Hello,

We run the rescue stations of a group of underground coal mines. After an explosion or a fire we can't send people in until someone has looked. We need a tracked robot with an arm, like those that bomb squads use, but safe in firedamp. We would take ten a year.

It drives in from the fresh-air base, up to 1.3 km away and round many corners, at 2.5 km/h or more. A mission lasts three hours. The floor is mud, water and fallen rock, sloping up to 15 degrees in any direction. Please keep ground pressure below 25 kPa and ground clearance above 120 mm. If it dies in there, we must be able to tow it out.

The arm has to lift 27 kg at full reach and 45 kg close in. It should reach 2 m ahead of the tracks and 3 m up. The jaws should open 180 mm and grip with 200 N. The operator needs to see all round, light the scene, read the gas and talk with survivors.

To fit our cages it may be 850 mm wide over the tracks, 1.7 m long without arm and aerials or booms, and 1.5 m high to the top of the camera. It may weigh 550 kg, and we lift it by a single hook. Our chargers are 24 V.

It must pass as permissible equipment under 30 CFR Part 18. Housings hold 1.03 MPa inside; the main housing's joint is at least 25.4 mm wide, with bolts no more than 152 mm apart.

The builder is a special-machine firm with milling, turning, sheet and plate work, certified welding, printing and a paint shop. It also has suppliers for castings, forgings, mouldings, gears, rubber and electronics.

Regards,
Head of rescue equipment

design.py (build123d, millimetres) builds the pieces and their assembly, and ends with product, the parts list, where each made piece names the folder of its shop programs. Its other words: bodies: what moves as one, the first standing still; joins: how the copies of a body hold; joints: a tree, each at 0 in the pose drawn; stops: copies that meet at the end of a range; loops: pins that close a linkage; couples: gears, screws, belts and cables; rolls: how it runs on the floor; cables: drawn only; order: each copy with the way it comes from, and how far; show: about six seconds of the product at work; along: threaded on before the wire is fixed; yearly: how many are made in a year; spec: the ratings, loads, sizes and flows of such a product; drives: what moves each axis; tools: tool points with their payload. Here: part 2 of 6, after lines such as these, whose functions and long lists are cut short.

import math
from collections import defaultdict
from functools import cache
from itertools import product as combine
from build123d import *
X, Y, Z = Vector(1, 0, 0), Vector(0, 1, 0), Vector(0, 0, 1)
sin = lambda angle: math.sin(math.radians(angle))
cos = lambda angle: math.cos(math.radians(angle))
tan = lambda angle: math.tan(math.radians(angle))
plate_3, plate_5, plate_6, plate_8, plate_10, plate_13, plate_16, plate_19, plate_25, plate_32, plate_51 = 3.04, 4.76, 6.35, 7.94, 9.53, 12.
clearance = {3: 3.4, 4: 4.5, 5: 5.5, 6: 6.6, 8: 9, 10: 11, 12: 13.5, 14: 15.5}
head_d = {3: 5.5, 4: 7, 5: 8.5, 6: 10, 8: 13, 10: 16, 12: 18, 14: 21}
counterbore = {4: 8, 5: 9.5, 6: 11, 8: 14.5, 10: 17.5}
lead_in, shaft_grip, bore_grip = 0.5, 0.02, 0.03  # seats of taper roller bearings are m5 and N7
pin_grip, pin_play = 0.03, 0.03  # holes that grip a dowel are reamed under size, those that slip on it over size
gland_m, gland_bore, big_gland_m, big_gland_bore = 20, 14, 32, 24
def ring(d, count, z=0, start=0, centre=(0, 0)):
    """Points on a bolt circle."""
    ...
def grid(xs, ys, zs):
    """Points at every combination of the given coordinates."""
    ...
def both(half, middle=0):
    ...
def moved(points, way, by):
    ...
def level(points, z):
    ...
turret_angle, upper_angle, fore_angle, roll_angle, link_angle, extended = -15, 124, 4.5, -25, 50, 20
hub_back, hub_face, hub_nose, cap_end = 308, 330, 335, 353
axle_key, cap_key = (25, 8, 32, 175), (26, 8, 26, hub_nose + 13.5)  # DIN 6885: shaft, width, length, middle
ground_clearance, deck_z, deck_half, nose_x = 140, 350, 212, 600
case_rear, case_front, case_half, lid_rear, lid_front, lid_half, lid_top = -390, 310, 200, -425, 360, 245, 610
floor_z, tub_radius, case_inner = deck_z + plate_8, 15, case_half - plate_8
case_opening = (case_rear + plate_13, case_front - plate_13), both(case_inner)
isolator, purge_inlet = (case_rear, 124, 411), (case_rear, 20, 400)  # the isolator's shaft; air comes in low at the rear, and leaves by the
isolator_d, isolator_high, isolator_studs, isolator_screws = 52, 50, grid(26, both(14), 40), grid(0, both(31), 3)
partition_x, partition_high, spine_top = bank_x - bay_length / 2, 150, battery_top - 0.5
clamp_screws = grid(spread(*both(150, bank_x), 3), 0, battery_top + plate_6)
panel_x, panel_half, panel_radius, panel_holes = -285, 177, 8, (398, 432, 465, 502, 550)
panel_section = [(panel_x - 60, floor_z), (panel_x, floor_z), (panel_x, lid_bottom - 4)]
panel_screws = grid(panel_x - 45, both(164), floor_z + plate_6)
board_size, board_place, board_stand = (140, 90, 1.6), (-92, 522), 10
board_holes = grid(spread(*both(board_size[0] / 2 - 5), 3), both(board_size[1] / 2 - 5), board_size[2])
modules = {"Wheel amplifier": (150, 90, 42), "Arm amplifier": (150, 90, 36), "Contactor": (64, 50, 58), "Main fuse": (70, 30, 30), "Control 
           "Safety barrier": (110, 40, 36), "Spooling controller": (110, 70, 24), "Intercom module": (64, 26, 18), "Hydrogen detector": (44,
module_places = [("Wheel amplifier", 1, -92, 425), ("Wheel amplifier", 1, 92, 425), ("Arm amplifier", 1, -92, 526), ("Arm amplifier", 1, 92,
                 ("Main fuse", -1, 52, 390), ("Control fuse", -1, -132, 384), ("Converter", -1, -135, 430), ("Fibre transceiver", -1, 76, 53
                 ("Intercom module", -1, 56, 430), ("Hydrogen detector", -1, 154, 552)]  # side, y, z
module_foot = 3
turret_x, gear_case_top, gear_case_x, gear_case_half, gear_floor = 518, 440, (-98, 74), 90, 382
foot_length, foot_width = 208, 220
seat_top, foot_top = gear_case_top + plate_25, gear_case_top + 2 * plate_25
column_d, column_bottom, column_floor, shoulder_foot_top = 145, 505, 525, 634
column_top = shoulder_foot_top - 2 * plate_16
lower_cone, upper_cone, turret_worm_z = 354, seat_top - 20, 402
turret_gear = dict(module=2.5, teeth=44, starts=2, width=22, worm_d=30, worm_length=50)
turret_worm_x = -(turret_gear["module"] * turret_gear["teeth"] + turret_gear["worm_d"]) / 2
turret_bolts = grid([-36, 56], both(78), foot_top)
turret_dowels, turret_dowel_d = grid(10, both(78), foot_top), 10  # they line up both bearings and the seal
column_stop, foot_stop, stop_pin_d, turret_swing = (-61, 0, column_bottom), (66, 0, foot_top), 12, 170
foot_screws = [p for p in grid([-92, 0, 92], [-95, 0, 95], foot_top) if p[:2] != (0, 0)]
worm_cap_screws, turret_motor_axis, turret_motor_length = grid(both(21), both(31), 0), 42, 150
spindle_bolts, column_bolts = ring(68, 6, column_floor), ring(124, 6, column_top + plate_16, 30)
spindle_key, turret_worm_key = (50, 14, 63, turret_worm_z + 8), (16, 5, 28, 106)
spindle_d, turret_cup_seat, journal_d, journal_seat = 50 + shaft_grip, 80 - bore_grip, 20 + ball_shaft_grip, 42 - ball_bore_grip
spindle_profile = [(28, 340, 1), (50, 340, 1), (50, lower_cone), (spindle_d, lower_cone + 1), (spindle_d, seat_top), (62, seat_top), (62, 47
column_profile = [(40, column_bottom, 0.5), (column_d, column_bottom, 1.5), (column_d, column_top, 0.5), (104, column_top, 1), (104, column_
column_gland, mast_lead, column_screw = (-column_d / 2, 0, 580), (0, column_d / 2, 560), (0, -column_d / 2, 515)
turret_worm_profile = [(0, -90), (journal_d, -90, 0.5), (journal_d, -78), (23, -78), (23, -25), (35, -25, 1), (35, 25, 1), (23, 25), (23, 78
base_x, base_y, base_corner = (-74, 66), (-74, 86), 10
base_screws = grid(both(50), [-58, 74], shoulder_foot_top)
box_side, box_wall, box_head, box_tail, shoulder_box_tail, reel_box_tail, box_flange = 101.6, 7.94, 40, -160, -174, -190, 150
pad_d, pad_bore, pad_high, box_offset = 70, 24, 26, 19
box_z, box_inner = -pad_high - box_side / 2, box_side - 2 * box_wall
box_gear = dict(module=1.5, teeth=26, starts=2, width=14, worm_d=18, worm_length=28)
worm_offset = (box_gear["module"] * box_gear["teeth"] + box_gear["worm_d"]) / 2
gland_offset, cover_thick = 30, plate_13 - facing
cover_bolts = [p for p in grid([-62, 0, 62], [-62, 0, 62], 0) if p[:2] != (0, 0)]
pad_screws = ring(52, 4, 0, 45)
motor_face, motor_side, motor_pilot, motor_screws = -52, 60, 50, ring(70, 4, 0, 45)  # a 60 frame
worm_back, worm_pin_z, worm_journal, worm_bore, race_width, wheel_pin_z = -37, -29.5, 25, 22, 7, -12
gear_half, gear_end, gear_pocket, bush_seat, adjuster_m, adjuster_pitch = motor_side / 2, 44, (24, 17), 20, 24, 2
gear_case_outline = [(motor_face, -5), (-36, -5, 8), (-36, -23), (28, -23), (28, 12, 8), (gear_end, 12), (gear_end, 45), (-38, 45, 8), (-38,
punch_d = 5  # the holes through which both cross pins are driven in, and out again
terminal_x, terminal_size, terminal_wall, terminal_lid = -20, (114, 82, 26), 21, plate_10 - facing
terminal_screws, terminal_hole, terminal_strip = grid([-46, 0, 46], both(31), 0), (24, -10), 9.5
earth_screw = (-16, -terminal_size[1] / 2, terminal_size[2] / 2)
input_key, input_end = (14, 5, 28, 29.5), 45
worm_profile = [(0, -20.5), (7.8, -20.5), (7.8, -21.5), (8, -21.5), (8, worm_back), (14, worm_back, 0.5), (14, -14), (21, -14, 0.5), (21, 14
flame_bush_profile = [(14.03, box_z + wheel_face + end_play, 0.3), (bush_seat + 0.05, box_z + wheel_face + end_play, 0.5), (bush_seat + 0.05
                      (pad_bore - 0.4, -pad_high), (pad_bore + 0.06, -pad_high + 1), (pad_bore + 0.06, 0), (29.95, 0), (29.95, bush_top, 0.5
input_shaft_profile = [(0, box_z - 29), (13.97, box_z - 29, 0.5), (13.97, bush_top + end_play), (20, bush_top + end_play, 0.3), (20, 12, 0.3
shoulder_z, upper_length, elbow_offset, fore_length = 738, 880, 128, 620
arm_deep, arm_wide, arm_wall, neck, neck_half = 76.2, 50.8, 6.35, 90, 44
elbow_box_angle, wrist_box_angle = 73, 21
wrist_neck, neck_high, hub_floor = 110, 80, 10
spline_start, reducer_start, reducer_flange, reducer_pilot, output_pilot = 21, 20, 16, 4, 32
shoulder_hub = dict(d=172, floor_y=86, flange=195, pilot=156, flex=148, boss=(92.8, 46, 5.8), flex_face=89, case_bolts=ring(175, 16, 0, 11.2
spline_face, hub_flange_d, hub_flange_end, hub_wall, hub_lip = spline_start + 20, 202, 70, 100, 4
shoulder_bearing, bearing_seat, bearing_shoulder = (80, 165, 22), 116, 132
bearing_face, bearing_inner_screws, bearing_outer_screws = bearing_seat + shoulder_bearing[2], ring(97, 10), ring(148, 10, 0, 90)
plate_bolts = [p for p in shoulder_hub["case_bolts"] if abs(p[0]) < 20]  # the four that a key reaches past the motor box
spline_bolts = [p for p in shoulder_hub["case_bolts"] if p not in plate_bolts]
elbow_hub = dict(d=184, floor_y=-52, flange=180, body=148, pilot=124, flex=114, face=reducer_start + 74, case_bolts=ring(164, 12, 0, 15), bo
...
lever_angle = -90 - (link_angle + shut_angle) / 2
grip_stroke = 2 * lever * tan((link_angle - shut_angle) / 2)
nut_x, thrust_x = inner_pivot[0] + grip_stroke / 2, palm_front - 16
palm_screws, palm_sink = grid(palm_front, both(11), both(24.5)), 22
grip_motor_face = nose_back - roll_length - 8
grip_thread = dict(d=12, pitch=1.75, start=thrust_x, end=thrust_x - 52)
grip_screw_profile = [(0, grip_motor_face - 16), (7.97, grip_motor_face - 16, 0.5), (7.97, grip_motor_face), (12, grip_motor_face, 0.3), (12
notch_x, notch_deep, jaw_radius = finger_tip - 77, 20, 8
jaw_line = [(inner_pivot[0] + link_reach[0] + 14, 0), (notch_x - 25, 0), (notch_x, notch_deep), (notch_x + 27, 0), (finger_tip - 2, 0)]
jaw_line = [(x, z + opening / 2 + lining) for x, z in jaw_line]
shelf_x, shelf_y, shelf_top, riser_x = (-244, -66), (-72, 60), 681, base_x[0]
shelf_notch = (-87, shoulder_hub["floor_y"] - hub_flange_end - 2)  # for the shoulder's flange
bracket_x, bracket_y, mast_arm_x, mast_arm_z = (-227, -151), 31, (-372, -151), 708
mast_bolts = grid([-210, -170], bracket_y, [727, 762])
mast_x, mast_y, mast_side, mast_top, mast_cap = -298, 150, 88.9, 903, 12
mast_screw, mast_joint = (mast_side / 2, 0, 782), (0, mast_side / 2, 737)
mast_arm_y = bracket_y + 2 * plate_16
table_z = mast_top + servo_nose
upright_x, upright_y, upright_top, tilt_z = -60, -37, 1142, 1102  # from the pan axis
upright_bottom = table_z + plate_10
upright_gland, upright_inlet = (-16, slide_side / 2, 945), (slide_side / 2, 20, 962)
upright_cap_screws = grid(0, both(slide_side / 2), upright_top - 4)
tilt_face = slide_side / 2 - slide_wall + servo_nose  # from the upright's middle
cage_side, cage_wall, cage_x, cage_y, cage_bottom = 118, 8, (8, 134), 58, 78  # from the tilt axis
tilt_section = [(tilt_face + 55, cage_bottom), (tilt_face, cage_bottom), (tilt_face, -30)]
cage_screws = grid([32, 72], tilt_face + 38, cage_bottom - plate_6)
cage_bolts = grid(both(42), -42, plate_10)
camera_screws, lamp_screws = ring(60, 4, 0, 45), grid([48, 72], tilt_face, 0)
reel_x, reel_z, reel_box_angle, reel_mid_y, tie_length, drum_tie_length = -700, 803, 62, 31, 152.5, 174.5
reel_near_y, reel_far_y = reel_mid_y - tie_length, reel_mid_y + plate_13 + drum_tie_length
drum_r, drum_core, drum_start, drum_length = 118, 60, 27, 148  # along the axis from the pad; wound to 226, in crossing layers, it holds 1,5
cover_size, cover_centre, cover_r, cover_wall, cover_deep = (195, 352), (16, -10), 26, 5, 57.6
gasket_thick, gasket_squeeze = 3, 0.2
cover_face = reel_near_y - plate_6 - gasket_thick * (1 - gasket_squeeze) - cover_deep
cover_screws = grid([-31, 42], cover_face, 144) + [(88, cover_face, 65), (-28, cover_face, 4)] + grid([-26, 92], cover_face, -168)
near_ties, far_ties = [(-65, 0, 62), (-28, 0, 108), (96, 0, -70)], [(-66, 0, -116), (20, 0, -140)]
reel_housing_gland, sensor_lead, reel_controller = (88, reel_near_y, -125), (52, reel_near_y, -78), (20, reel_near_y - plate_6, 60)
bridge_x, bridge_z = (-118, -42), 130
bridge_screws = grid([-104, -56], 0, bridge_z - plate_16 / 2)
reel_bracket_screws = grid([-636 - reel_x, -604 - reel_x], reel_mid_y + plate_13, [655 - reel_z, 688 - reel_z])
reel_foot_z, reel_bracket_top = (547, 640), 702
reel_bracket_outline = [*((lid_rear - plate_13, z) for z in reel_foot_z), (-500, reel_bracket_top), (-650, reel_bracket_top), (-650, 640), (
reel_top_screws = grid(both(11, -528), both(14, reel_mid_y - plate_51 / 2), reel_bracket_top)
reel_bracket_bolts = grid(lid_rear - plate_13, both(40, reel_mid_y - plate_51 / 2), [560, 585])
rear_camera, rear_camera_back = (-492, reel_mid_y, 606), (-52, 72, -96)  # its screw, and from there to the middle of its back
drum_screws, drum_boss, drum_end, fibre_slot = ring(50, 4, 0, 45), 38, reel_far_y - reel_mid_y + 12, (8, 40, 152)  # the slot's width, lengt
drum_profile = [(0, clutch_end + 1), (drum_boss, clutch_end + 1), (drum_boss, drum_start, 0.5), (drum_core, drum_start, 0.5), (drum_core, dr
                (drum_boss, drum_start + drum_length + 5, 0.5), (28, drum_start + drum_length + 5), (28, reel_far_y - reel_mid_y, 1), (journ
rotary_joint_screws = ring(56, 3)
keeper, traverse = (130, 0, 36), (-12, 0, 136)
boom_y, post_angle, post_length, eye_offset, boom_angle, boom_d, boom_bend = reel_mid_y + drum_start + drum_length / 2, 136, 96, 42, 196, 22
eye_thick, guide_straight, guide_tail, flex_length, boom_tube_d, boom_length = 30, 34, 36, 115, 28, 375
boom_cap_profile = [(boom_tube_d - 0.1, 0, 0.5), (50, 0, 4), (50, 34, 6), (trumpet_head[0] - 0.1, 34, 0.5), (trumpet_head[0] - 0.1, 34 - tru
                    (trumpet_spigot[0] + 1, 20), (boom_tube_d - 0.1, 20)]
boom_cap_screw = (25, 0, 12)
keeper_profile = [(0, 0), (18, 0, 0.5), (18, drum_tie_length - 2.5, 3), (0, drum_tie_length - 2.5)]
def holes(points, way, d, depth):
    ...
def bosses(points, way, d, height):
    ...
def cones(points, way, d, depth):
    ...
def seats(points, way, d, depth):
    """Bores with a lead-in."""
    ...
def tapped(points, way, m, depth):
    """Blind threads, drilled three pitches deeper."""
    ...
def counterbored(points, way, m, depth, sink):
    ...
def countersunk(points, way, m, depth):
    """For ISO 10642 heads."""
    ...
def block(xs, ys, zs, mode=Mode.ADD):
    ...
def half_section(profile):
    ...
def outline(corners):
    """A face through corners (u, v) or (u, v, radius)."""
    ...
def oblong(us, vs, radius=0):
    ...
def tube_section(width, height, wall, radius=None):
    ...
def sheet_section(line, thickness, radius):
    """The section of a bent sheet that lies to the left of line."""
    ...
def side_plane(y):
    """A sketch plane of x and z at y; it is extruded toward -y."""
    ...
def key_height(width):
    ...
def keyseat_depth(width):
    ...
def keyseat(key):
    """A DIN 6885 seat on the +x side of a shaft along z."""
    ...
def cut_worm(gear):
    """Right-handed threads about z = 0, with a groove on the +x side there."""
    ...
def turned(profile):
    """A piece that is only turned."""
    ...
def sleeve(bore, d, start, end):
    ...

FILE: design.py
def make_spine():
    """It halves the floor's span, between the batteries."""
    with BuildPart() as spine:
        extrude(Plane.XZ * oblong((partition_x, case_opening[0][1]), (floor_z, spine_top)), plate_13 / 2, both=True)
        holes([(x, plate_13 / 2, (floor_z + spine_top) / 2) for x, _, _ in clamp_screws], Y, 90, plate_13)
        tapped(level(clamp_screws, spine_top), Z, 6, 16)
    return spine.part


def panel_place(side, y, z):
    """A frame on the front (1) or back (-1) of the electronics panel, with its y up."""
    return Plane((panel_x - plate_6 * (side < 0), y, z), x_dir=Y * side, z_dir=X * side).location


def module_screws(name):
    return grid(both(modules[name][0] / 2 - 6), 0, module_foot)


def make_electronics_panel():
    with BuildPart() as panel:
        extrude(Plane.XZ * sheet_section(panel_section, plate_6, panel_radius), panel_half, both=True)
        holes(panel_screws, Z, clearance[8], plate_6)
        cones(level(panel_screws, floor_z), -Z, 14, 2.5)  # room for the studs' weld collars
        holes([(panel_x, y + u, z) for name, _, y, z in module_places for u, _, _ in module_screws(name)], X, 4, plate_6)
        holes([(panel_x, isolator[1], isolator[2] + v) for _, v, _ in isolator_screws], X, 4, plate_6)
        holes([(panel_x, board_place[0] + u, board_place[1] + v) for u, v, _ in board_holes], X, 3, plate_6)
        holes(grid(panel_x, 0, panel_holes), X, 26, plate_6)
    return panel.part


def make_controller_board():
    with BuildPart() as board:
        extrude(oblong(both(board_size[0] / 2), both(board_size[1] / 2)), board_size[2])
        holes(board_holes, Z, 3.2, board_size[2])
    return board.part


# ---------------------------------------------------------------- turret

def worm_cap_place(side):
    return Plane((turret_worm_x, side * gear_case_half, turret_worm_z), x_dir=X, z_dir=Y * side).location


def make_turret_case():
    with BuildPart() as case:
        extrude(Plane.XY.offset(deck_z) * oblong(gear_case_x, both(gear_case_half), 6), gear_case_top - deck_z)
        extrude(Plane.XY.offset(gear_floor) * oblong((gear_case_x[0] + 8, gear_case_x[1] - 10), both(66), 10), gear_case_top - gear_floor, mode=Mode.SUBTRACT)
        holes([(0, 0, gear_floor)], Z, 74, gear_floor - deck_z)
        seats([(0, 0, deck_z)], -Z, turret_cup_seat, lower_cone + 20 - deck_z)
        holes(level(turret_bolts, gear_case_top), Z, clearance[12], gear_case_top - deck_z)
        holes(level(turret_dowels, gear_case_top), Z, turret_dowel_d + pin_play, 18)
        for side in (-1, 1):
            y = side * gear_case_half
            holes([(turret_worm_x, y, turret_worm_z)], Y * side, 36, 30)
            seats([(turret_worm_x, y, turret_worm_z)], Y * side, 42, 12)
            tapped([(turret_worm_x + u, y, turret_worm_z + v) for u, v, _ in worm_cap_screws], Y * side, 5, 12)
    return case.part


def make_bearing_plate():
    with BuildPart() as plate:
        extrude(Plane.XY.offset(gear_case_top) * oblong(both(foot_length / 2), both(foot_width / 2), 3), plate_25)
        holes([(0, 0, seat_top)], Z, 74, plate_25)
        seats([(0, 0, seat_top)], Z, turret_cup_seat, seat_top - upper_cone)
        holes(level(turret_bolts, seat_top), Z, clearance[12], plate_25)
        holes(level(turret_dowels, seat_top), Z, turret_dowel_d - pin_grip, plate_25)
        tapped(level(foot_screws, seat_top), Z, 8, 17)
    return plate.part


def make_foot_plate():
    with BuildPart() as plate:
        extrude(Plane.XY.offset(seat_top) * oblong(both(foot_length / 2), both(foot_width / 2), 3), plate_25)
        holes([(0, 0, foot_top)], Z, 94, plate_25)
        seats([(0, 0, foot_top)], Z, 110, 12)
        holes(turret_bolts, Z, clearance[12], plate_25)
        holes(foot_screws, Z, clearance[8], plate_25)
        holes(turret_dowels, Z, turret_dowel_d + pin_play, plate_25)
        holes([foot_stop], Z, stop_pin_d - pin_grip, plate_25)
    return plate.part


def make_spindle():
    with BuildPart() as spindle:
        revolve(half_section(spindle_profile), Axis.Z)
        keyseat(spindle_key)
        tapped(level(spindle_bolts, column_bottom), Z, 10, 18)
    return spindle.part


def make_turret_worm():
    with BuildPart() as worm:
        revolve(half_section(turret_worm_profile), Axis.Z)
        cut_worm(turret_gear)
        keyseat(turret_worm_key)
    return worm.part


def make_worm_cap():
    with BuildPart() as cap:
        extrude(oblong(both(27), both(37), 5), plate_6)
        holes([(0, 0, 0)], -Z, 34, 1.5)
        holes(worm_cap_screws, -Z, clearance[5], plate_6)
    return cap.part


def make_column():
    with BuildPart() as column:
        revolve(half_section(column_profile), Axis.Z)
        holes(spindle_bolts, Z, clearance[10], column_floor - column_bottom)
        tapped(level(column_bolts, column_top), Z, 10, 18)
        holes([column_gland], -X, gland_m, 25)
        holes([mast_lead], Y, gland_m, 25)
        holes([column_stop], -Z, stop_pin_d - pin_grip, 25)
        tapped([column_screw], -Y, 6, 14)
    return column.part


def base_outline():
    with BuildSketch() as base:
        add(oblong(base_x, base_y))
        chamfer(base.vertices(), base_corner)
    return base.sketch


def make_column_plate():
    with BuildPart() as plate:
        extrude(Plane.XY.offset(column_top) * base_outline(), plate_16)
        holes(column_bolts, Z, clearance[10], plate_16)
        cones(column_bolts, Z, 22.4, 6.2)
        holes(level(base_screws, column_top + plate_16), Z, 10, plate_16)
    return plate.part


def make_shoulder_foot():
    with BuildPart() as foot:
        extrude(Plane.XY.offset(shoulder_foot_top - plate_16) * base_outline(), plate_16)
        holes(base_screws, Z, clearance[10], plate_16)
    return foot.part


# ---------------------------------------------------------------- explosion-proof motor boxes

def box_tube(hand, tail):
    """hand: the side of the tube's middle on which the joint's axis lies."""
    y = -hand * box_offset
    with BuildPart() as tube:
        extrude(Plane((tail, y, box_z), x_dir=Y, z_dir=X) * tube_section(box_side, box_side, box_wall), box_head - tail)
        holes([(0, 0, -pad_high)], Z, 24.5, box_wall)
        holes([(terminal_x + hand * terminal_hole[0], y - box_side / 2, box_z + terminal_hole[1])], -Y, 18, box_wall)
        holes([(terminal_x, y - box_side / 2, box_z + terminal_strip)], -Y, 4, box_wall)
    return tube.part


def make_right_box_tube():
    return box_tube(1, box_tail)


def make_left_box_tube():
    return box_tube(-1, box_tail)


def make_shoulder_box_tube():
    return box_tube(-1, shoulder_box_tail)


def make_reel_box_tube():
    return box_tube(-1, reel_box_tail)


def make_box_flange(stock=0):
    """Its face, milled and tapped after welding, is a flame path."""
    with BuildPart() as flange:
        with BuildSketch():
            RectangleRounded(box_flange, box_flange, 3)
            RectangleRounded(box_inner + 0.3, box_inner + 0.3, 6, mode=Mode.SUBTRACT)
        extrude(amount=plate_19 + stock)
        if not stock:
            holes(cover_bolts, -Z, 8, plate_19)
    return flange.part


def make_box_cover():
    with BuildPart() as cover:
        with BuildSketch():
            RectangleRounded(box_flange, box_flange, 3)
        extrude(amount=cover_thick)
        holes(cover_bolts, -Z, clearance[8], cover_thick)
        holes([(gland_offset, gland_offset, 0)], -Z, gland_m, cover_thick)
    return cover.part


def pad_profile(stock=0):
    return [(pad_bore - stock, -pad_high), (pad_d, -pad_high, 1), (pad_d, stock, 0.5 + stock), (pad_bore - stock, stock, lead_in)]


def make_box_pad():
    """It is faced, bored and tapped after welding: its bore is the flame bush's seat."""
    with BuildPart() as pad:
        revolve(half_section(pad_profile()), Axis.Z)
        tapped(pad_screws, Z, 6, 17)
    return pad.part


def make_terminal_box(stock=0):
    """Its rim, milled and tapped after welding, is a flame path."""
    length, width, height = terminal_size
    with BuildPart() as box:
        with BuildSketch():
            RectangleRounded(length, width, 3)
            RectangleRounded(length - 2 * terminal_wall, width - 2 * terminal_wall, 6, mode=Mode.SUBTRACT)
        extrude(amount=height + stock)
        if not stock:
            tapped(level(terminal_screws, height), Z, 6, 14)
            tapped([earth_screw], -Y, 4, 10)
    return box.part


def make_terminal_lid():
    with BuildPart() as lid:
        with BuildSketch():
            RectangleRounded(terminal_size[0] + 4, terminal_size[1] + 4, 3)
        extrude(amount=terminal_lid)
        holes(terminal_screws, -Z, clearance[6], terminal_lid)
    return lid.part


def make_gear_case():
    """It holds motor, worm and wheel at their centres, and hangs on the flame bush; turned over, it suits the other hand."""
    with BuildPart() as case:
        extrude(outline(gear_case_outline), gear_half, both=True)
        extrude(side_plane(worm_offset - 6) * oblong(both(gear_pocket[0]), both(gear_pocket[1]), 4.2), 50, dir=-Y, mode=Mode.SUBTRACT)
        holes([(0, 0, gear_half)], Z, bush_seat, 2 * gear_half)
        holes([(gear_end, worm_offset, 0)], X, worm_bore, gear_end - worm_back + race_width)
        holes([(gear_end, worm_offset, 0)], X, adjuster_m, gear_end - worm_journal - race_width + 0.5)
        holes([(motor_face, worm_offset, 0)], -X, motor_pilot, 3.2)
        holes([(motor_face, worm_offset, 0)], -X, 12, 10)
        tapped([(motor_face, worm_offset + u, v) for u, v, _ in motor_screws], -X, 4, 9.5)
        holes([(worm_pin_z, worm_offset + gear_half, 0)], Y, punch_d, 3 * gear_half)
        holes(grid(gear_end, 0, both(wheel_pin_z)), X, punch_d, gear_end - motor_face)
    return case.part


def make_worm():
    with BuildPart() as worm:
        revolve(half_section(worm_profile), Axis.Z)
        cut_worm(box_gear)
        holes([(7, 0, worm_pin_z)], X, 3 - pin_grip, 14)
    return worm.part


def make_input_shaft():
    with BuildPart() as shaft:
        revolve(half_section(input_shaft_profile), Axis.Z)
        keyseat(input_key)
        holes([(7, 0, box_z + wheel_pin_z)], X, 4, 14)
        tapped([(0, 0, input_end)], Z, 5, 11)
    return shaft.part


def make_flame_bush():
    return turned(flame_bush_profile)


# ---------------------------------------------------------------- arm

def necked_disc(d, corners):
    """A disc that blends into a neck through corners."""
    with BuildSketch() as shape:
        Circle(d / 2)
        add(outline(corners))
        fillet(shape.vertices().filter_by(lambda v: abs(math.hypot(v.X, v.Y) - d / 2) < 0.01 and v.X < d / 2 - 1), 12)
    return shape.sketch


def hub_housing(hub, corners, box_angle, stock, pocket=None):
    """A floor with a neck through corners; the reducer stands on it, bedded in sealant, and the motor box hangs under it. Both seats and all holes are cut after welding."""
    with BuildPart() as housing:
        extrude(Plane.XY.offset(-stock) * necked_disc(hub["d"], corners), reducer_start + 2 * stock, dir=Z)
        with BuildSketch():
            add(outline(corners))
            Circle(hub["d"] / 2 + 1, mode=Mode.SUBTRACT)
        extrude(amount=neck_high)
        if pocket:
            extrude(Plane.XY.offset(neck_high) * outline(pocket), hub_floor - neck_high, mode=Mode.SUBTRACT)
        seats([(0, 0, reducer_start + stock)], Z, hub["pilot"] - 2 * stock, reducer_start - hub_floor)
        seats([(0, 0, -stock)], -Z, 30 - 2 * stock, hub_floor + 2 * stock)
        if not stock:
            holes(ring(52, 4, 0, 45 + box_angle), -Z, clearance[6], hub_floor)
            holes(hub["case_bolts"], -Z, 8, reducer_start)
    return housing.part


def make_shoulder_housing(stock=0):
    """Its seats for the circular spline and the bearing, and all its holes, are cut after welding."""
    foot, back, front = shoulder_foot_top - shoulder_z, spline_face - hub_lip, bearing_seat + hub_lip
    pedestal = [(-pedestal_half, 0), (-pedestal_half, foot), (pedestal_half, foot), (pedestal_half, 0)]
    with BuildPart() as housing:
        extrude(Plane.XY.offset(back) * necked_disc(hub_flange_d, pedestal), hub_flange_end - back, dir=Z)
        extrude(Plane.XY.offset(back) * necked_disc(shoulder_hub["d"], pedestal), front - back, dir=Z)
        seats([(0, 0, back)], -Z, shoulder_hub["flange"] - 2 * stock, hub_lip - stock)
        holes([(0, 0, back)], -Z, shoulder_hub["flex"] + 8, hub_wall - back)
        seats([(0, 0, front)], Z, shoulder_bearing[1] - 2 * stock, hub_lip - stock)
        holes([(0, 0, front)], Z, bearing_shoulder, front - hub_wall)
        if not stock:
            tapped(level(shoulder_hub["case_bolts"], spline_face), -Z, 10, 21.5)
            holes(level(bearing_outer_screws, bearing_seat), Z, 5, bearing_seat - hub_wall)
    return housing.part


def make_motor_plate():
    """It carries the shoulder's motor box, and closes the gear's grease in; its slots clear the heads of the circular spline's screws."""
    top = spline_start + hub_lip
    with BuildPart() as plate:
        Cylinder(hub_flange_d / 2, top, align=(Align.CENTER, Align.CENTER, Align.MIN))
        seats([(0, 0, top)], Z, shoulder_hub["flange"], hub_lip)
        with BuildSketch(Plane.XY.offset(hub_floor)):
            Circle(shoulder_hub["pilot"] / 2 + 0.5)
            for x, y, _ in spline_bolts:
                SlotCenterPoint((0.9 * x, 0.9 * y), (x, y), counterbore[10])
        extrude(amount=top, mode=Mode.SUBTRACT)
        seats([(0, 0, 0)], -Z, 30, hub_floor)
        holes(pad_screws, -Z, clearance[6], hub_floor)
        holes(plate_bolts, -Z, clearance[10], spline_start)
    return plate.part


def make_elbow_housing(stock=0):
    far, near = -elbow_offset - neck_half, -elbow_offset + neck_half
    return hub_housing(elbow_hub, [(-neck, near, 4), (-neck, far), (-45, far, 20), (40, -45), (-50, -30)], upper_angle - elbow_box_angle, stock, [(-72, -86, 9), (-72, -158, 9), (-50, -158, 9), (-18, -108, 9)])


def make_wrist_housing(stock=0):
    return hub_housing(wrist_hub, [(0, neck_half), (-wrist_neck, neck_half), (-wrist_neck, -neck_half), (0, -neck_half)], fore_angle - wrist_box_angle, stock)


def make_shoulder_cap():
    with BuildPart() as cap:
        revolve(half_section(shoulder_cap_profile), Axis.Z)
        counterbored(cap_screws, Z, 5, cap_face - bearing_face, 5.5)
    return cap.part


def make_bronze_ring():
    return turned(bronze_ring_profile)


def make_output_hub():
    """It runs in the crossed roller bearing, and takes the flexspline's torque to the ear."""
    with BuildPart() as hub:
        revolve(half_section(output_hub_profile), Axis.Z)
        tapped(level(shoulder_hub["flex_bolts"], flex_face), -Z, 14, 17.5)
        tapped(level(bearing_inner_screws, bearing_seat), Z, 5, 11)
        tapped(level(shoulder_hub["bolts"], ear_z), Z, 10, 24)
        holes(ear_dowels, Z, ear_dowel_d - pin_grip, 13)
    return hub.part


def ear_outline(radius, end, half):
    with BuildSketch() as ear:
        Circle(radius)
        add(oblong((0, end), both(half)))
        if half < radius:
            fillet(ear.vertices().filter_by(lambda v: 0 < v.X < radius and abs(abs(v.Y) - half) < 0.01), 20)
    return ear.sketch


def make_shoulder_ear():
    """Ear, root and the spigot that backs the tube's weld are one piece."""
    middle = shoulder_hub["floor_y"]
    with BuildPart() as ear:
        extrude(Plane.XY.offset(ear_z) * ear_outline(ear_r, root_end, ear_r), plate_25, dir=Z)
        extrude(Plane.XY.offset(ear_z) * outline([(neck, -root_half, 12), (root_end, -root_half), (root_end, root_half), (neck, root_half, 12)]), ear_z - middle + arm_wide / 2 + 5, dir=-Z)
        block((0, hub_flange_d / 2 + 3), both(root_half), (0, hub_flange_end + 2), Mode.SUBTRACT)  # it clears the housing's flange
        block((root_end, spigot_end), both(spigot_half[0]), both(spigot_half[1], middle))
        counterbored(level(shoulder_hub["bolts"], ear_z + plate_25), Z, 10, plate_25, 6.4)
        holes(ear_dowels, -Z, ear_dowel_d + pin_play, 12)
        for side in (-1, 1):
            tapped([(root_screw_x, side * root_half, middle)], Y * side, 10, 19)
    return ear.part

def arm_tube(length):
    with BuildPart() as tube:
        extrude(Plane.YZ * tube_section(arm_wide, arm_deep, arm_wall), length, dir=X)
    return tube.part


def make_upper_arm_tube():
    # Its root is bevelled for a full-penetration weld; the bevel and the bead that fills it are left out
    with BuildPart() as tube:
        add(arm_tube(upper_length - neck - root_end))
        holes([(rest_pin_x - root_end, 0, -arm_deep / 2)], -Z, 12, arm_wall)
        holes([(upper_inlet_x - root_end, 0, -arm_deep / 2)], -Z, gland_m, arm_wall)
        holes([(upper_outlet_x - root_end, -arm_wide / 2, 0), (upper_plug[0] - root_end, *upper_plug[1:])], -Y, gland_m, arm_wall)
    return tube.part


def make_rest_pin():
    return turned(rest_pin_profile)


def make_forearm_tube():
    with BuildPart() as tube:
        add(arm_tube(fore_length - wrist_neck - knuckle_end))
        holes([(60, arm_wide / 2, 0)], Y, 5, arm_wall)  # vents the weldment
    return tube.part


def knuckle_bolts(hub, thickness):
    holes(level(hub["bolts"], hub["face"] + thickness), Z, clearance[hub["m"]], thickness)
    bosses([(0, 0, hub["face"])], -Z, output_pilot - 0.05, 3)


def make_elbow_knuckle():
    face, middle = elbow_hub["face"], -elbow_hub["floor_y"]
    with BuildPart() as knuckle:
        extrude(Plane.XY.offset(face) * ear_outline(elbow_hub["ear"], knuckle_end, neck_half), plate_16, dir=Z)
        block((knuckle_root, knuckle_end), both(neck_half), (middle - arm_wide / 2 - 5, face))
        block((0, elbow_hub["d"] / 2 + 1), both(neck_half), (0, reducer_start + reducer_flange + 10), Mode.SUBTRACT)  # it clears the reducer's flange and screws
        knuckle_bolts(elbow_hub, plate_16)
        tapped([(knuckle_screw_x, -neck_half, middle + 6)], -Y, 8, 15)
    return knuckle.part


def make_wrist_ear():
    face, side = wrist_hub["face"], box_side / 2 - wrist_hub["floor_y"]
    with BuildPart() as ear:
        extrude(Plane.XY.offset(side) * ear_outline(wrist_hub["ear"], sleeve_start + 66, neck_half), plate_16, dir=Z)
        bosses([(0, 0, face)], Z, 2 * neck_half - 2, side - face)
        knuckle_bolts(wrist_hub, side - face + plate_16)
    return ear.part


# ---------------------------------------------------------------- wrist

def joint_holes(middle, along):
    """Where a cable joint's screws pass a tube's wall."""
    return [Vector(middle) + along * u for u, _, _ in joint_screws]


def make_sleeve():
    with BuildPart() as tube:
        extrude(Plane.YZ.offset(sleeve_start) * tube_section(box_side, box_side, sleeve_wall), sleeve_end - sleeve_start, dir=X)
        holes(collar_screws[0] + rail_screws, -Z, 6, sleeve_wall)
        holes(collar_screws[1], Y, 6, sleeve_wall)
        holes(moved(cradle_screws, Y, plate_3), -Y, 5, sleeve_wall)
        holes([(*loom_hole, box_side / 2)], Z, loom_hole_d, sleeve_wall)
    return tube.part


def make_sleeve_end():
    with BuildPart() as end:
        extrude(Plane.YZ.offset(sleeve_start - plate_13) * oblong(both(box_side / 2), both(box_side / 2), 3), plate_13, dir=X)
    return end.part


def make_top_tube():
    with BuildPart() as tube:
        extrude(Plane((top_start, 0, top_z), x_dir=Y, z_dir=X) * tube_section(box_side, box_side, box_wall), top_end - top_start)
        roof = top_z + box_side / 2
        holes([(hatch_x + x, y, roof) for x, y, _ in hatch_glands], Z, 24, box_wall)
        holes([(hatch_x + x, y, roof) for x, y, _ in hatch_screws], Z, 5, box_wall)
        holes([(*loom_hole, box_side / 2)], -Z, loom_hole_d, box_wall + 2)
        holes(latch_screws, -Y, 5, box_wall)
        holes(joint_holes(top_joint, X), Y, clearance[4], box_wall)
        for side in (-1, 1):
            holes(grid(nut_stop - bulkhead / 2, side * box_side / 2, both(bulkhead_pitch / 2, top_z)), Y * side, clearance[5], box_wall)
    return tube.part


def make_top_flange():
    with BuildPart() as flange:
        with BuildSketch():
            add(oblong(*top_flange, 3))
            RectangleRounded(box_inner + 0.3, box_inner + 0.3, 6, mode=Mode.SUBTRACT)
        extrude(amount=plate_13)
        holes(top_cover_screws, Z, 6, plate_13)
    return flange.part


def make_top_cover():
    with BuildPart() as cover:
        extrude(oblong(*top_flange, 3), plate_13)
        holes(top_cover_screws, Z, clearance[6], plate_13)
    return cover.part


def make_top_wall():
    with BuildPart() as wall:
        extrude(Plane.YZ.offset(top_end) * oblong(both(box_side / 2), both(box_side / 2, top_z), 8), plate_13, dir=X)
        holes([(top_end, 0, can_z)], -X, 78, plate_13)
    return wall.part


def make_camera_can():
    with BuildPart() as can:
        revolve(half_section(can_profile), Axis.Z)
        holes([(rod_z - can_z, 0, can_end - top_wall_end)], Z, 20, 12)
        holes([(arm_camera_z, 0, can_end - top_wall_end)], Z, 24, 12)
    return can.part


def make_hatch():
    with BuildPart() as hatch:
        with BuildSketch():
            RectangleRounded(*hatch_size, 5)
        extrude(amount=plate_10)
        holes(hatch_screws, -Z, clearance[5], plate_10)
        holes(hatch_glands, Z, gland_m, plate_10)
    return hatch.part


def make_top_bulkhead():
    """It is milled to suit the measured tube, and carries the extension motor."""
    half, offset = box_inner / 2 - 0.15, top_z - rod_z
    with BuildPart() as plate:
        extrude(oblong(both(half), both(half), 7), bulkhead)
        holes([(-offset, 0, bulkhead)], Z, 20, bulkhead)
        counterbored([(x - offset, y, bulkhead) for x, y, _ in small_motor_screws], Z, 4, bulkhead, 4.5)
        holes(grid(27, both(28), 0), -Z, 18, bulkhead)
        for way in (Y, -Y):
            tapped([way * half + X * u + Z * bulkhead / 2 for u in both(bulkhead_pitch / 2)], way, 5, 9)
    return plate.part


def make_push_tube():
    return turned(push_tube_profile)


def make_rod_end():
    with BuildPart() as end:
        revolve(half_section(rod_end_profile), Axis.Z)
        tapped([(0, 0, 0)], -Z, rod_d, 13)
        tapped([(0, 0, nose_back - rod_end_start)], Z, 8, 16)
    return end.part


def guide_collar(start, outside, inside, length=guide_length):
    """Guides are milled to suit the tubes as measured after welding."""
    with BuildPart() as collar:
        with BuildSketch(Plane.YZ.offset(start)):
            RectangleRounded(outside, outside, 3)
            RectangleRounded(inside, inside, 6.5, mode=Mode.SUBTRACT)
        extrude(amount=length)
    return collar.part


def make_front_guide():
    with BuildPart() as guide:
        add(guide_collar(sleeve_end - wiper_thick - guide_length, box_side - 2 * sleeve_wall - guide_fit, slide_side + guide_play))
        holes(collar_screws[0], -Z, 6.1, 14)
        holes(collar_screws[1], Y, 6.1, 14)
    return guide.part


def make_slide_wiper():
    return guide_collar(sleeve_end - wiper_thick, box_side - 2 * sleeve_wall - guide_fit, slide_side, wiper_thick)


def make_rear_guide():
    """Its gap passes the coiled cord's grommet."""
    with BuildPart() as guide:
        add(guide_collar(slide_start, collar_side, slide_side + guide_fit))
        block((slide_start, slide_start + guide_length), both(loom_hole_d / 2 + 2.5, loom_hole[1]), (0, box_side / 2), Mode.SUBTRACT)
        for side in (-1, 1):
            countersunk(level(slide_screws, side * collar_side / 2), Z * side, 4, 8)
    return guide.part


def make_slide():
    with BuildPart() as tube:
        extrude(Plane.YZ.offset(slide_start) * tube_section(slide_side, slide_side, slide_wall), slide_end - slide_start, dir=X)
        with BuildSketch(Plane.XY.offset(slide_side / 2)):
            with Locations((slide_start, loom_hole[1])):
                SlotOverall(slide_notch * 2, loom_hole_d - 2)
        extrude(amount=-slide_wall - 1, mode=Mode.SUBTRACT)
        for side in (-1, 1):
            holes(level(slide_screws, side * slide_side / 2), Z * side, 4, slide_wall)
        holes([grip_camera_lead], Y, 8, slide_wall)
        countersunk(joint_holes(slide_joint, X), Y, 4, slide_wall)
    return tube.part


def make_slide_flange():
    with BuildPart() as flange:
        with BuildSketch(Plane.YZ.offset(slide_end)):
            RectangleRounded(*nose_size, 4)
            Circle(servo_d / 2 + 1, mode=Mode.SUBTRACT)
        extrude(amount=nose_back - slide_end)
        holes(nose_screws, X, 6, nose_face - slide_end)
    return flange.part


def make_nose_plate():
    """The roll bearing is sunk in its face; one ear takes the push rod, the other the grip's camera."""
    y, z, ear, thick = nose_size[0] / 2, nose_size[1] / 2, 14, nose_face - nose_back
    (_, eye_y, eye_z), eye = grip_camera, 18
    with BuildPart() as plate:
        half = [(y, z, 4), (ear, z, 7), (ear, rod_z + ear, 10)]
        side = [(y, eye_z - eye, 7), (eye_y + eye, eye_z - eye, 10), (eye_y + eye, eye_z + eye, 10), (y, eye_z + eye, 7)]
        extrude(Plane.YZ.offset(nose_back) * outline([(y, -z, 4), *side, *half, *((-p[0], *p[1:]) for p in half[::-1]), (-y, -z, 4)]), thick, dir=X)
        seats([(nose_face, 0, 0)], X, roll_bearing[1], nose_face - roll_bearing_x)
        holes([(roll_bearing_x, 0, 0)], X, 70, 1)
        holes([(nose_face, 0, 0)], X, 36, thick)
        countersunk([(roll_bearing_x - 1, u, v) for u, v, _ in servo_screws], X, 4, thick)
        holes([(nose_back, u, v) for u, v, _ in outer_screws], -X, 4, roll_bearing_x - nose_back)
        counterbored(nose_screws, X, 6, thick, 3)
        holes([(nose_face, 0, rod_z)], X, clearance[8], thick)
        holes([grip_camera], X, 24, thick)
    return plate.part


def make_motor_adapter():
    with BuildPart() as adapter:
        revolve(half_section(adapter_profile), Axis.Z)
        holes(servo_screws, -Z, clearance[4], 8)
        counterbored(level(small_motor_screws, 8), Z, 4, 8, 4.5)
    return adapter.part


def make_roll_hub():
    face = palm_back - roll_face
    with BuildPart() as hub:
        revolve(half_section(roll_hub_profile), Axis.Z)
        counterbored(level(inner_screws, face), Z, 4, face, face - 14)
        holes(level(roll_pins, -5), -Z, roll_pin_d + pin_play, 13)
        tapped([(y, z, face) for _, y, z in palm_screws], Z, 5, 14)
    return hub.part


def make_accessory_rail():
    length, width, height = rail_size
    x0, x1 = both(length / 2, rail_x)
    top, low = -box_side / 2, -box_side / 2 - height
    with BuildPart() as rail:
        extrude(Plane.XZ * outline([(x0, top), (x0, low), (x0 + 20, low), (x0 + 20, low + 8, 6), (x1 - 20, low + 8, 6), (x1 - 20, low), (x1, low), (x1, top)]), width / 2, both=True)
        counterbored(level(rail_screws, low + 8), -Z, 6, height - 8, 8.2)
    return rail.part


def make_cradle():
    with BuildPart() as cradle:
        extrude(Plane.YZ.offset(cradle_x[0]) * sheet_section(cradle_section, plate_3, plate_3), cradle_x[1] - cradle_x[0], dir=X)
        holes(cradle_screws, -Y, clearance[5], plate_3)
        holes(meter_screws, -Z, clearance[5], plate_3)
        holes(moved(guard_screws, Y, plate_5), -Y, 3, plate_3)
    return cradle.part


def make_guard_plate():
    with BuildPart() as guard:
        extrude(side_plane(cradle_y) * oblong(guard_x, (cradle_floor, cradle_floor + 60), 2), plate_5)
        holes(guard_screws, -Y, clearance[3], plate_5)
    return guard.part


def make_cradle_end():
    with BuildPart() as end:
        extrude(Plane.YZ.offset(cradle_x[1]) * outline([(cradle_y, cradle_floor, 20), (-box_side / 2 - 2, cradle_floor, 3), (-box_side / 2 - 2, meter_top + 2, 3), (cradle_y, meter_top + 2, 20)]), plate_5, dir=X)
        holes(hoop_screws, X, clearance[5], plate_5)
        holes([(*hoop_screws[0][:2], meter_plug_z)], X, 32, plate_5)
    return end.part


# ---------------------------------------------------------------- gripper

def make_palm():
    with BuildPart() as palm:
        half = [(palm_back, outer_pivot[1] + 11, 6), (outer_pivot[0] + 11, outer_pivot[1] + 11, 8), (palm_front, inner_pivot[1], 4)]
        with BuildSketch(Plane.XZ):
            add(outline(half + [(p[0], -p[1], p[2]) for p in half[::-1]]))
            add(oblong((nut_x - grip_stroke - overtravel + nut_span[0], nut_x + nut_span[1]), both(nut_half + 0.04), 4.1), mode=Mode.SUBTRACT)
        extrude(amount=palm_thick / 2, both=True)
        holes([(x, palm_thick / 2, side * z) for x, z in (inner_pivot, outer_pivot) for side in (-1, 1)], Y, pivot_d + pin_play, palm_thick)
        holes([(palm_back, 0, 0)], -X, 22.5, thrust_x + 7 - palm_back)
        counterbored(palm_screws, X, 5, palm_front - palm_back, palm_sink)
    return palm.part


def make_outer_link():
    with BuildPart() as link:
        with BuildSketch():
            with Locations((link_length / 2, 0)):
                SlotCenterToCenter(link_length, link_width)
        extrude(amount=plate_10)
        holes(grid([0, link_length], 0, 0), -Z, pivot_d - pin_grip, plate_10)
    return link.part


def make_inner_link():
    """Its short lever has a slot for the nut's pin."""
    reach = math.hypot(lever, grip_stroke / 2 + overtravel)
    with BuildPart() as link:
        with BuildSketch() as shape:
            with Locations((link_length / 2, 0)):
                SlotCenterToCenter(link_length, link_width)
            with PolarLocations(reach / 2, 1, lever_angle):
                SlotCenterToCenter(reach, 14)
            fillet(shape.vertices().filter_by(lambda v: abs(math.hypot(v.X, v.Y) - link_width / 2) < 1 and v.Y < 0), 6.5)
            with PolarLocations((lever + reach) / 2, 1, lever_angle):
                SlotCenterToCenter(reach - lever + 0.6, nut_pin_d + 0.08, mode=Mode.SUBTRACT)
        extrude(amount=plate_10)
        holes(grid([0, link_length], 0, 0), -Z, pivot_d - pin_grip, plate_10)
    return link.part


def make_finger():
    (x, z), (ox, oz) = [(p[0] + link_reach[0], p[1] + link_reach[1]) for p in (inner_pivot, outer_pivot)]
    face = jaw_line[0][1]
    back, jaw = face + finger_thick - 1, [(*p, jaw_radius + extra) for p, extra in zip(jaw_line[1:-1], (0, lining, 0))]
    with BuildPart() as finger:
        extrude(Plane.XZ * outline([(ox - 16, oz + 2, 8), (x - 4, face + 6, 10), (x + 6, face, 8), *jaw, (finger_tip, face, 2), (finger_tip, back, 2),
                                    (notch_x + 32, back, 8), (notch_x, back + notch_deep + 4, 12), (notch_x - 30, back, 8), (x + 14, back, 8), (x + 14, z + 4, 10), (ox + 2, oz + 17, 8)]), palm_thick / 2, both=True)
        holes([(x, palm_thick / 2, z), (ox, palm_thick / 2, oz)], Y, pivot_d + pin_play, palm_thick)
    return finger.part


def make_finger_lining():
    with BuildPart() as strip:
        extrude(Plane.XZ * sheet_section(jaw_line[::-1], lining, jaw_radius), palm_thick / 2, both=True)
    return strip.part


def make_grip_nut():
    """Its long flanks run in the palm, and keep a load on one finger off the screw."""
    with BuildPart() as nut:
        extrude(Plane.XZ * oblong(nut_span, both(nut_half), 4.2), palm_thick / 2, both=True)
        holes([(nut_span[1], 0, 0)], X, grip_thread["d"], nut_span[1] - nut_span[0])
        holes(grid(0, palm_thick / 2, both(nut_pin_z)), Y, nut_pin_d - pin_grip, palm_thick)
    return nut.part


def make_grip_screw():
    with BuildPart() as screw:
        revolve(half_section(grip_screw_profile), Axis.Z)
        block((3, 6), both(6), (grip_motor_face - 16, grip_motor_face - 1), Mode.SUBTRACT)
    return screw.part


# ---------------------------------------------------------------- mast

def make_riser():
    with BuildPart() as riser:
        block((riser_x, riser_x + plate_13), (base_y[0] + base_corner, shelf_notch[1]), (shoulder_foot_top, shelf_top - plate_13))
    return riser.part


def make_shelf():
    with BuildPart() as shelf:
        with BuildSketch(Plane.XY.offset(shelf_top - plate_13)):
            add(oblong(shelf_x, shelf_y, 3))
            add(oblong((-165, -88), (-54, -14), 5), mode=Mode.SUBTRACT)
            add(oblong((shelf_notch[0], 0), (shelf_notch[1], base_y[1]), 3), mode=Mode.SUBTRACT)
        extrude(amount=plate_13)
    return shelf.part


def make_mast_bracket():
    with BuildPart() as bracket:
        extrude(side_plane(bracket_y + plate_16) * oblong(bracket_x, (shelf_top, mast_arm_z + arm_deep + 2)), plate_16)
        holes(mast_bolts, -Y, clearance[8], plate_16)
    return bracket.part


def make_mast_arm():
    with BuildPart() as arm:
        block(mast_arm_x, (mast_arm_y - plate_16, mast_arm_y), (mast_arm_z, mast_arm_z + arm_deep))
        holes(moved(mast_bolts, Y, plate_16), -Y, 8, plate_16)
    return arm.part


def make_mast_spacer():
    with BuildPart() as spacer:
        block(both(plate_51 / 2, mast_x - 10), (mast_arm_y, mast_y - mast_side / 2), (mast_arm_z, mast_arm_z + arm_deep))
    return spacer.part


def make_mast_tube():
    with BuildPart() as tube:
        extrude(Plane.XY.offset(mast_arm_z) * tube_section(mast_side, mast_side, slide_wall), mast_top - mast_arm_z, dir=Z)
        holes([mast_screw], X, 8, slide_wall)
        holes(joint_holes(mast_joint, Z), Y, clearance[4], slide_wall)
    return tube.part


def make_mast_cap():
    with BuildPart() as cap:
        extrude(Plane.XY.offset(mast_top) * oblong(both(62), both(55), 4), mast_cap)
        holes([(0, 0, mast_top)], -Z, 42, mast_cap)
        counterbored(level(servo_screws, mast_top + mast_cap), Z, 4, mast_cap, 4.5)
    return cap.part


def make_pan_table():
    with BuildPart() as table:
        extrude(Plane.XY.offset(table_z) * oblong((upright_x - 44, 30), (upright_y - 44, 30), 8), plate_10)
        holes(level(servo_bolts, table_z), -Z, clearance[5], plate_10)
        holes([(0, 0, table_z)], -Z, 12, plate_10)
    return table.part


def make_upright():
    with BuildPart() as tube:
        extrude(Plane.XY.offset(upright_bottom) * tube_section(slide_side, slide_side, slide_wall), upright_top - upright_bottom, dir=Z)
        holes([(0, slide_side / 2, tilt_z)], Y, 42, slide_wall)
        holes([(u, slide_side / 2, tilt_z + v) for u, v, _ in servo_screws], Y, clearance[4], slide_wall)
        holes([upright_gland], Y, gland_m, slide_wall)
        holes([upright_inlet], X, 13, slide_wall)
        for point, way in zip(upright_cap_screws, (-Y, Y)):
            holes([point], way, clearance[4], slide_wall)
    return tube.part


def make_upright_cap():
    plug = slide_side / 2 - slide_wall - 0.1
    with BuildPart() as cap:
        extrude(Plane.XY.offset(upright_top) * oblong(both(slide_side / 2), both(slide_side / 2), slide_wall + 2), 4)
        extrude(Plane.XY.offset(upright_top) * oblong(both(plug), both(plug), 3), -8)
        for way in (-Y, Y):
            tapped([way * plug + Z * upright_cap_screws[0][2]], way, 4, 9)
    return cap.part


def make_tilt_bracket():
    with BuildPart() as bracket:
        extrude(Plane.YZ.offset(-30) * sheet_section(tilt_section, plate_6, plate_6 + 2), 114, dir=X)
        holes([(u, tilt_face, v) for u, v, _ in servo_bolts] + lamp_screws, -Y, clearance[5], plate_6)
        holes([(0, tilt_face, 0)], -Y, 13, plate_6)
        holes(cage_screws, -Z, clearance[5], plate_6)
    return bracket.part


def make_camera_cage():
    """x from the tilt axis, y and z from the camera's axis."""
    start, end = cage_x[0] + plate_10, cage_x[1] - plate_10
    with BuildPart() as cage:
        extrude(Plane.YZ.offset(start) * tube_section(cage_side, cage_side, cage_wall, 24), end - start, dir=X)
        extrude(Plane.XZ * oblong((start + 7, end - 7), both(32), 7), cage_side, both=True, mode=Mode.SUBTRACT)
        extrude(oblong((start + 7, end - 7), both(32), 7), cage_side, mode=Mode.SUBTRACT)
        holes([(x, y - cage_y, -cage_side / 2) for x, y, _ in cage_screws], -Z, 5, cage_wall)
    return cage.part


def make_cage_front():
    with BuildPart() as front:
        with BuildSketch():
            RectangleRounded(cage_side, cage_side, 24)
            Circle(44, mode=Mode.SUBTRACT)
        extrude(amount=plate_10)
        holes(cage_bolts, Z, 6, plate_10)
    return front.part


def make_cage_back():
    with BuildPart() as back:
        with BuildSketch():
            RectangleRounded(cage_side, cage_side, 24)
        extrude(amount=plate_10)
        holes(camera_screws, -Z, clearance[4], plate_10)
        holes([(0, 0, 0)], -Z, gland_m, plate_10)
    return back.part


# ---------------------------------------------------------------- fibre reel

def at_y(points, y):
    return [(p[0], y, p[2]) for p in points]


def make_reel_foot():
    with BuildPart() as foot:
        extrude(Plane.YZ.offset(lid_rear - plate_13) * oblong(both(54, reel_mid_y - plate_51 / 2), reel_foot_z, 4), plate_13, dir=X)
        holes(reel_bracket_bolts, -X, clearance[8], plate_13)
    return foot.part


def make_reel_bracket():
    with BuildPart() as bracket:
        extrude(side_plane(reel_mid_y) * outline(reel_bracket_outline), plate_51)
        tapped([(x + reel_x, reel_mid_y, z + reel_z) for x, _, z in reel_bracket_screws], Y, 8, 20)
        tapped([rear_camera], Y, 5, 8)
        tapped(reel_top_screws, Z, 6, 10)
    return bracket.part


def make_reel_frame():
    face = reel_mid_y + plate_13
    with BuildPart() as plate:
        extrude(side_plane(face) * outline([(bridge_x[0], bridge_z + 4, 6), (-86, 40, 20), (-86, -132, 10), (40, -163, 10), (110, -163, 6), (110, -50, 20), (30, 60, 30), (8, 152, 8), (-30, 152, 8), (bridge_x[1], bridge_z + 4)]), plate_13)
        holes([(0, face, 0)], Y, 30.2, plate_13)
        holes([(u, face, v) for u, v, _ in ring(52, 4, 0, 45 + reel_box_angle)], Y, clearance[6], plate_13)
        holes(at_y(near_ties + far_ties + reel_bracket_screws, face), Y, clearance[8], plate_13)
        holes(at_y(bridge_screws + [traverse], face), Y, clearance[6], plate_13)
        holes(at_y([sensor_lead], face), Y, 16, plate_13)
    return plate.part


def make_reel_end_plate():
    face = reel_far_y + plate_13
    with BuildPart() as plate:
        extrude(side_plane(face) * outline([(bridge_x[0], bridge_z + 4, 6), (-60, 0, 40), (-86, -132, 10), (36, -160, 10), (50, -20, 30), (keeper[0] + 14, keeper[2] - 14, 10), (keeper[0] + 10, keeper[2] + 16, 10), (36, 56, 30), (8, 152, 8), (-30, 152, 8), (bridge_x[1], bridge_z + 4)]), plate_13)
        holes([(0, face, 0)], Y, journal_seat, plate_13)
        holes([(u, face, -v) for u, v, _ in rotary_joint_screws], Y, 4, plate_13)
        holes(at_y(far_ties, face), Y, clearance[8], plate_13)
        holes(at_y(bridge_screws + [traverse, keeper], face), Y, clearance[6], plate_13)
    return plate.part


def cover_outline(margin):
    return oblong(*(both(size / 2 + margin, middle) for size, middle in zip(cover_size, cover_centre)), cover_r + margin)


def make_housing_back():
    with BuildPart() as plate:
        extrude(side_plane(reel_near_y) * cover_outline(5), plate_6)
        holes(at_y(near_ties, reel_near_y), Y, clearance[8], plate_6)
        holes(at_y(cover_screws, reel_near_y), Y, 5, plate_6)
        holes([reel_housing_gland, sensor_lead], Y, gland_m, plate_6)
        holes([(reel_controller[0] + u, reel_near_y, reel_controller[2]) for u, _, _ in module_screws("Spooling controller")], Y, 4, plate_6)
    return plate.part


def make_housing_gasket():
    with BuildPart() as gasket:
        extrude(side_plane(reel_near_y - plate_6) * Face(cover_outline(6).outer_wire(), [cover_outline(-8).outer_wire()]), gasket_thick, dir=-Y)
    return gasket.part


def make_housing_cover():
    with BuildPart() as cover:
        extrude(side_plane(cover_face) * cover_outline(0), cover_deep, dir=Y)
        fillet(cover.faces().sort_by(Axis.Y)[0].edges(), 10)
        extrude(side_plane(cover_face + cover_wall) * cover_outline(-cover_wall), cover_deep, dir=Y, mode=Mode.SUBTRACT)
        holes(cover_screws, -Y, clearance[5], cover_wall)
    return cover.part


def tie_profile(length):
    return [(0, 0), (20, 0, 0.5), (20, length, 0.5), (0, length)]


def tie_bar(length):
    with BuildPart() as bar:
        revolve(half_section(tie_profile(length)), Axis.Z)
        tapped([(0, 0, 0)], -Z, 8, 22)
        tapped([(0, 0, length)], Z, 8, 22)
    return bar.part


def make_tie_bar():
    return tie_bar(tie_length)


def make_drum_tie_bar():
    return tie_bar(drum_tie_length)


def make_bridge():
    with BuildPart() as bridge:
        block(bridge_x, (reel_far_y - drum_tie_length, reel_far_y), (bridge_z - plate_16, bridge_z))
        tapped(at_y(bridge_screws, reel_far_y), Y, 6, 16)
        tapped(at_y(bridge_screws, reel_far_y - drum_tie_length), -Y, 6, 16)
    return bridge.part


def make_drum_core():
    """The fibre's inner end goes down the slot, and out along the axis."""
    width, length, middle = fibre_slot
    with BuildPart() as core:
        revolve(half_section(drum_profile), Axis.Z)
        tapped(level(drum_screws, drum_start), -Z, 4, 11)
        tapped(level(drum_screws, drum_start + drum_length), Z, 4, 11)
        holes([(0, 0, drum_end)], Z, 6, drum_end - middle)
        with BuildSketch(Plane((-4, 0, middle), x_dir=Z, z_dir=X)):
            SlotOverall(length, width)
        extrude(amount=drum_core, mode=Mode.SUBTRACT)
    return core.part


def make_drum_flange():
    with BuildPart() as flange:
        with BuildSketch():
            Circle(drum_r)
            Circle(drum_boss / 2 + 0.1, mode=Mode.SUBTRACT)
            with PolarLocations(0, 4):
                add(outline([(44, -16, 8), (80, -72, 8), (110, -30, 60), (110, 30, 60), (80, 72, 8), (44, 16, 8)]) & Face(Wire.make_circle(drum_r - 6)), mode=Mode.SUBTRACT)
        extrude(amount=plate_3)
        holes(drum_screws, -Z, clearance[4], plate_3)
    return flange.part


def make_keeper_bar():
    with BuildPart() as bar:
        revolve(half_section(keeper_profile), Axis.Z)
        tapped([(0, 0, 0)], -Z, 6, 20)
    return bar.part


def make_boom_post():
    """x runs up the post from the middle of its foot."""
    half = 14
    with BuildPart() as post:
        extrude(Plane.XZ * outline([(half / tan(post_angle), -half), (post_length, -half), (post_length, half), (-half / tan(post_angle), half)]), plate_19 / 2, both=True)
    return post.part


def make_boom_eye():
    with BuildPart() as eye:
        block((post_length, post_length + eye_thick), both(20), (-eye_offset - 22, 18))
        holes([(post_length, 0, -eye_offset)], -X, boom_d, eye_thick)
    return eye.part


def make_guide_tube():
    """It starts along x and bends toward z."""
    turn = boom_angle - post_angle
    with BuildPart() as tube:
        with BuildLine(Plane.XZ) as path:
            run = Line((0, 0), (guide_straight, 0))
            bend = JernArc(run @ 1, run % 1, boom_bend, turn)
            PolarLine((guide_straight + boom_bend * sin(turn), boom_bend * (1 - cos(turn))), guide_tail, turn)
        with BuildSketch(Plane.YZ):
            Circle(boom_d / 2)
            Circle(boom_d / 2 - 2, mode=Mode.SUBTRACT)
        sweep(path=path.line)
    return tube.part


def make_boom_tube():
    return turned(sleeve(boom_tube_d - 4, boom_tube_d, 0, boom_length))


def make_boom_cap():
    with BuildPart() as cap:
        revolve(half_section(boom_cap_profile), Axis.Z)
        holes([boom_cap_screw], X, 4, 12)
    return cap.part


# ---------------------------------------------------------------- bought parts

def hexagon(across, start, end, mode=Mode.ADD):
    extrude(Plane.XY.offset(start) * outline([p[:2] for p in ring(across / cos(30), 6)]), end - start, dir=Z, mode=mode)

def screw(standard, m, length):
    """ISO 4762, 4017, 7380, 10642 or 4026."""
    shank = [(0, -length), (m, -length, 0.1 * m)]
    key = {3: 2.5, 4: 3, 5: 4, 6: 5, 8: 6, 10: 8, 12: 10, 14: 12}[m]
    with BuildPart() as piece:
        if standard == "ISO4762":
            revolve(half_section(shank + [(m, 0), (head_d[m], 0), (head_d[m], m, 0.1 * m), (0, m)]), Axis.Z)
            hexagon(key, 0.45 * m, m, Mode.SUBTRACT)
        elif standard == "ISO4017":
            high = {8: 5.3, 10: 6.4, 12: 7.5}[m]
            hexagon(head_d[m], 0, high)
            revolve(half_section([(0, 0), (1.2 * head_d[m], 0), (1.2 * head_d[m], high, 0.1 * head_d[m]), (0, high)]), Axis.Z, mode=Mode.INTERSECT)
            revolve(half_section(shank + [(m, 0), (0, 0)]), Axis.Z)
        elif standard == "ISO7380":
            revolve(half_section(shank + [(m, 0), (1.9 * m, 0), (1.9 * m, 0.08 * m), (1.5 * m, 0.36 * m), (0.85 * m, 0.55 * m), (0, 0.55 * m)]), Axis.Z)
            hexagon(0.6 * m, 0.2 * m, m, Mode.SUBTRACT)
        elif standard == "ISO10642":
            revolve(half_section(shank + [(m, -0.62 * m), (2.24 * m, 0), (0, 0)]), Axis.Z)
            hexagon(0.63 * m, -0.44 * m, 0, Mode.SUBTRACT)
        else:
            revolve(half_section(shank + [(m, 0), (0, 0)]), Axis.Z)
            hexagon(0.5 * m, -0.6 * m, 0, Mode.SUBTRACT)
    return piece.part


def make_nut():
    with BuildPart() as nut:
        hexagon(head_d[8], 0, 6.8)
        holes([(0, 0, 0)], -Z, 8, 6.8)
    return nut.part


def dowel(d, length):
    return turned([(0, 0), (d, 0, 0.1 * d), (d, length, 0.1 * d), (0, length)])


def rivet(d, grip):
    head = [(1.75 * d, 0), (1.45 * d, 0.32 * d), (0.8 * d, 0.53 * d), (0, 0.6 * d)]
    return turned([(v, -grip - z) for v, z in head[::-1]] + [(d, -grip), (d, 0)] + head)


def parallel_key(key):
    """DIN 6885 A, as it lies in its shaft."""
    shaft, width, length, middle = key
    with BuildPart() as piece:
        with BuildSketch(Plane((shaft / 2 - keyseat_depth(width), 0, middle), x_dir=Z, z_dir=X)):
            SlotOverall(length, width)
        extrude(amount=key_height(width))
    return piece.part


def make_cap_key():
    """DIN 6885 AB: square at the axle's end."""
    with BuildPart() as key:
        add(parallel_key(cap_key))
        block(both(20), both(20), (hub_nose, cap_end - 0.5), Mode.INTERSECT)
    return key.part
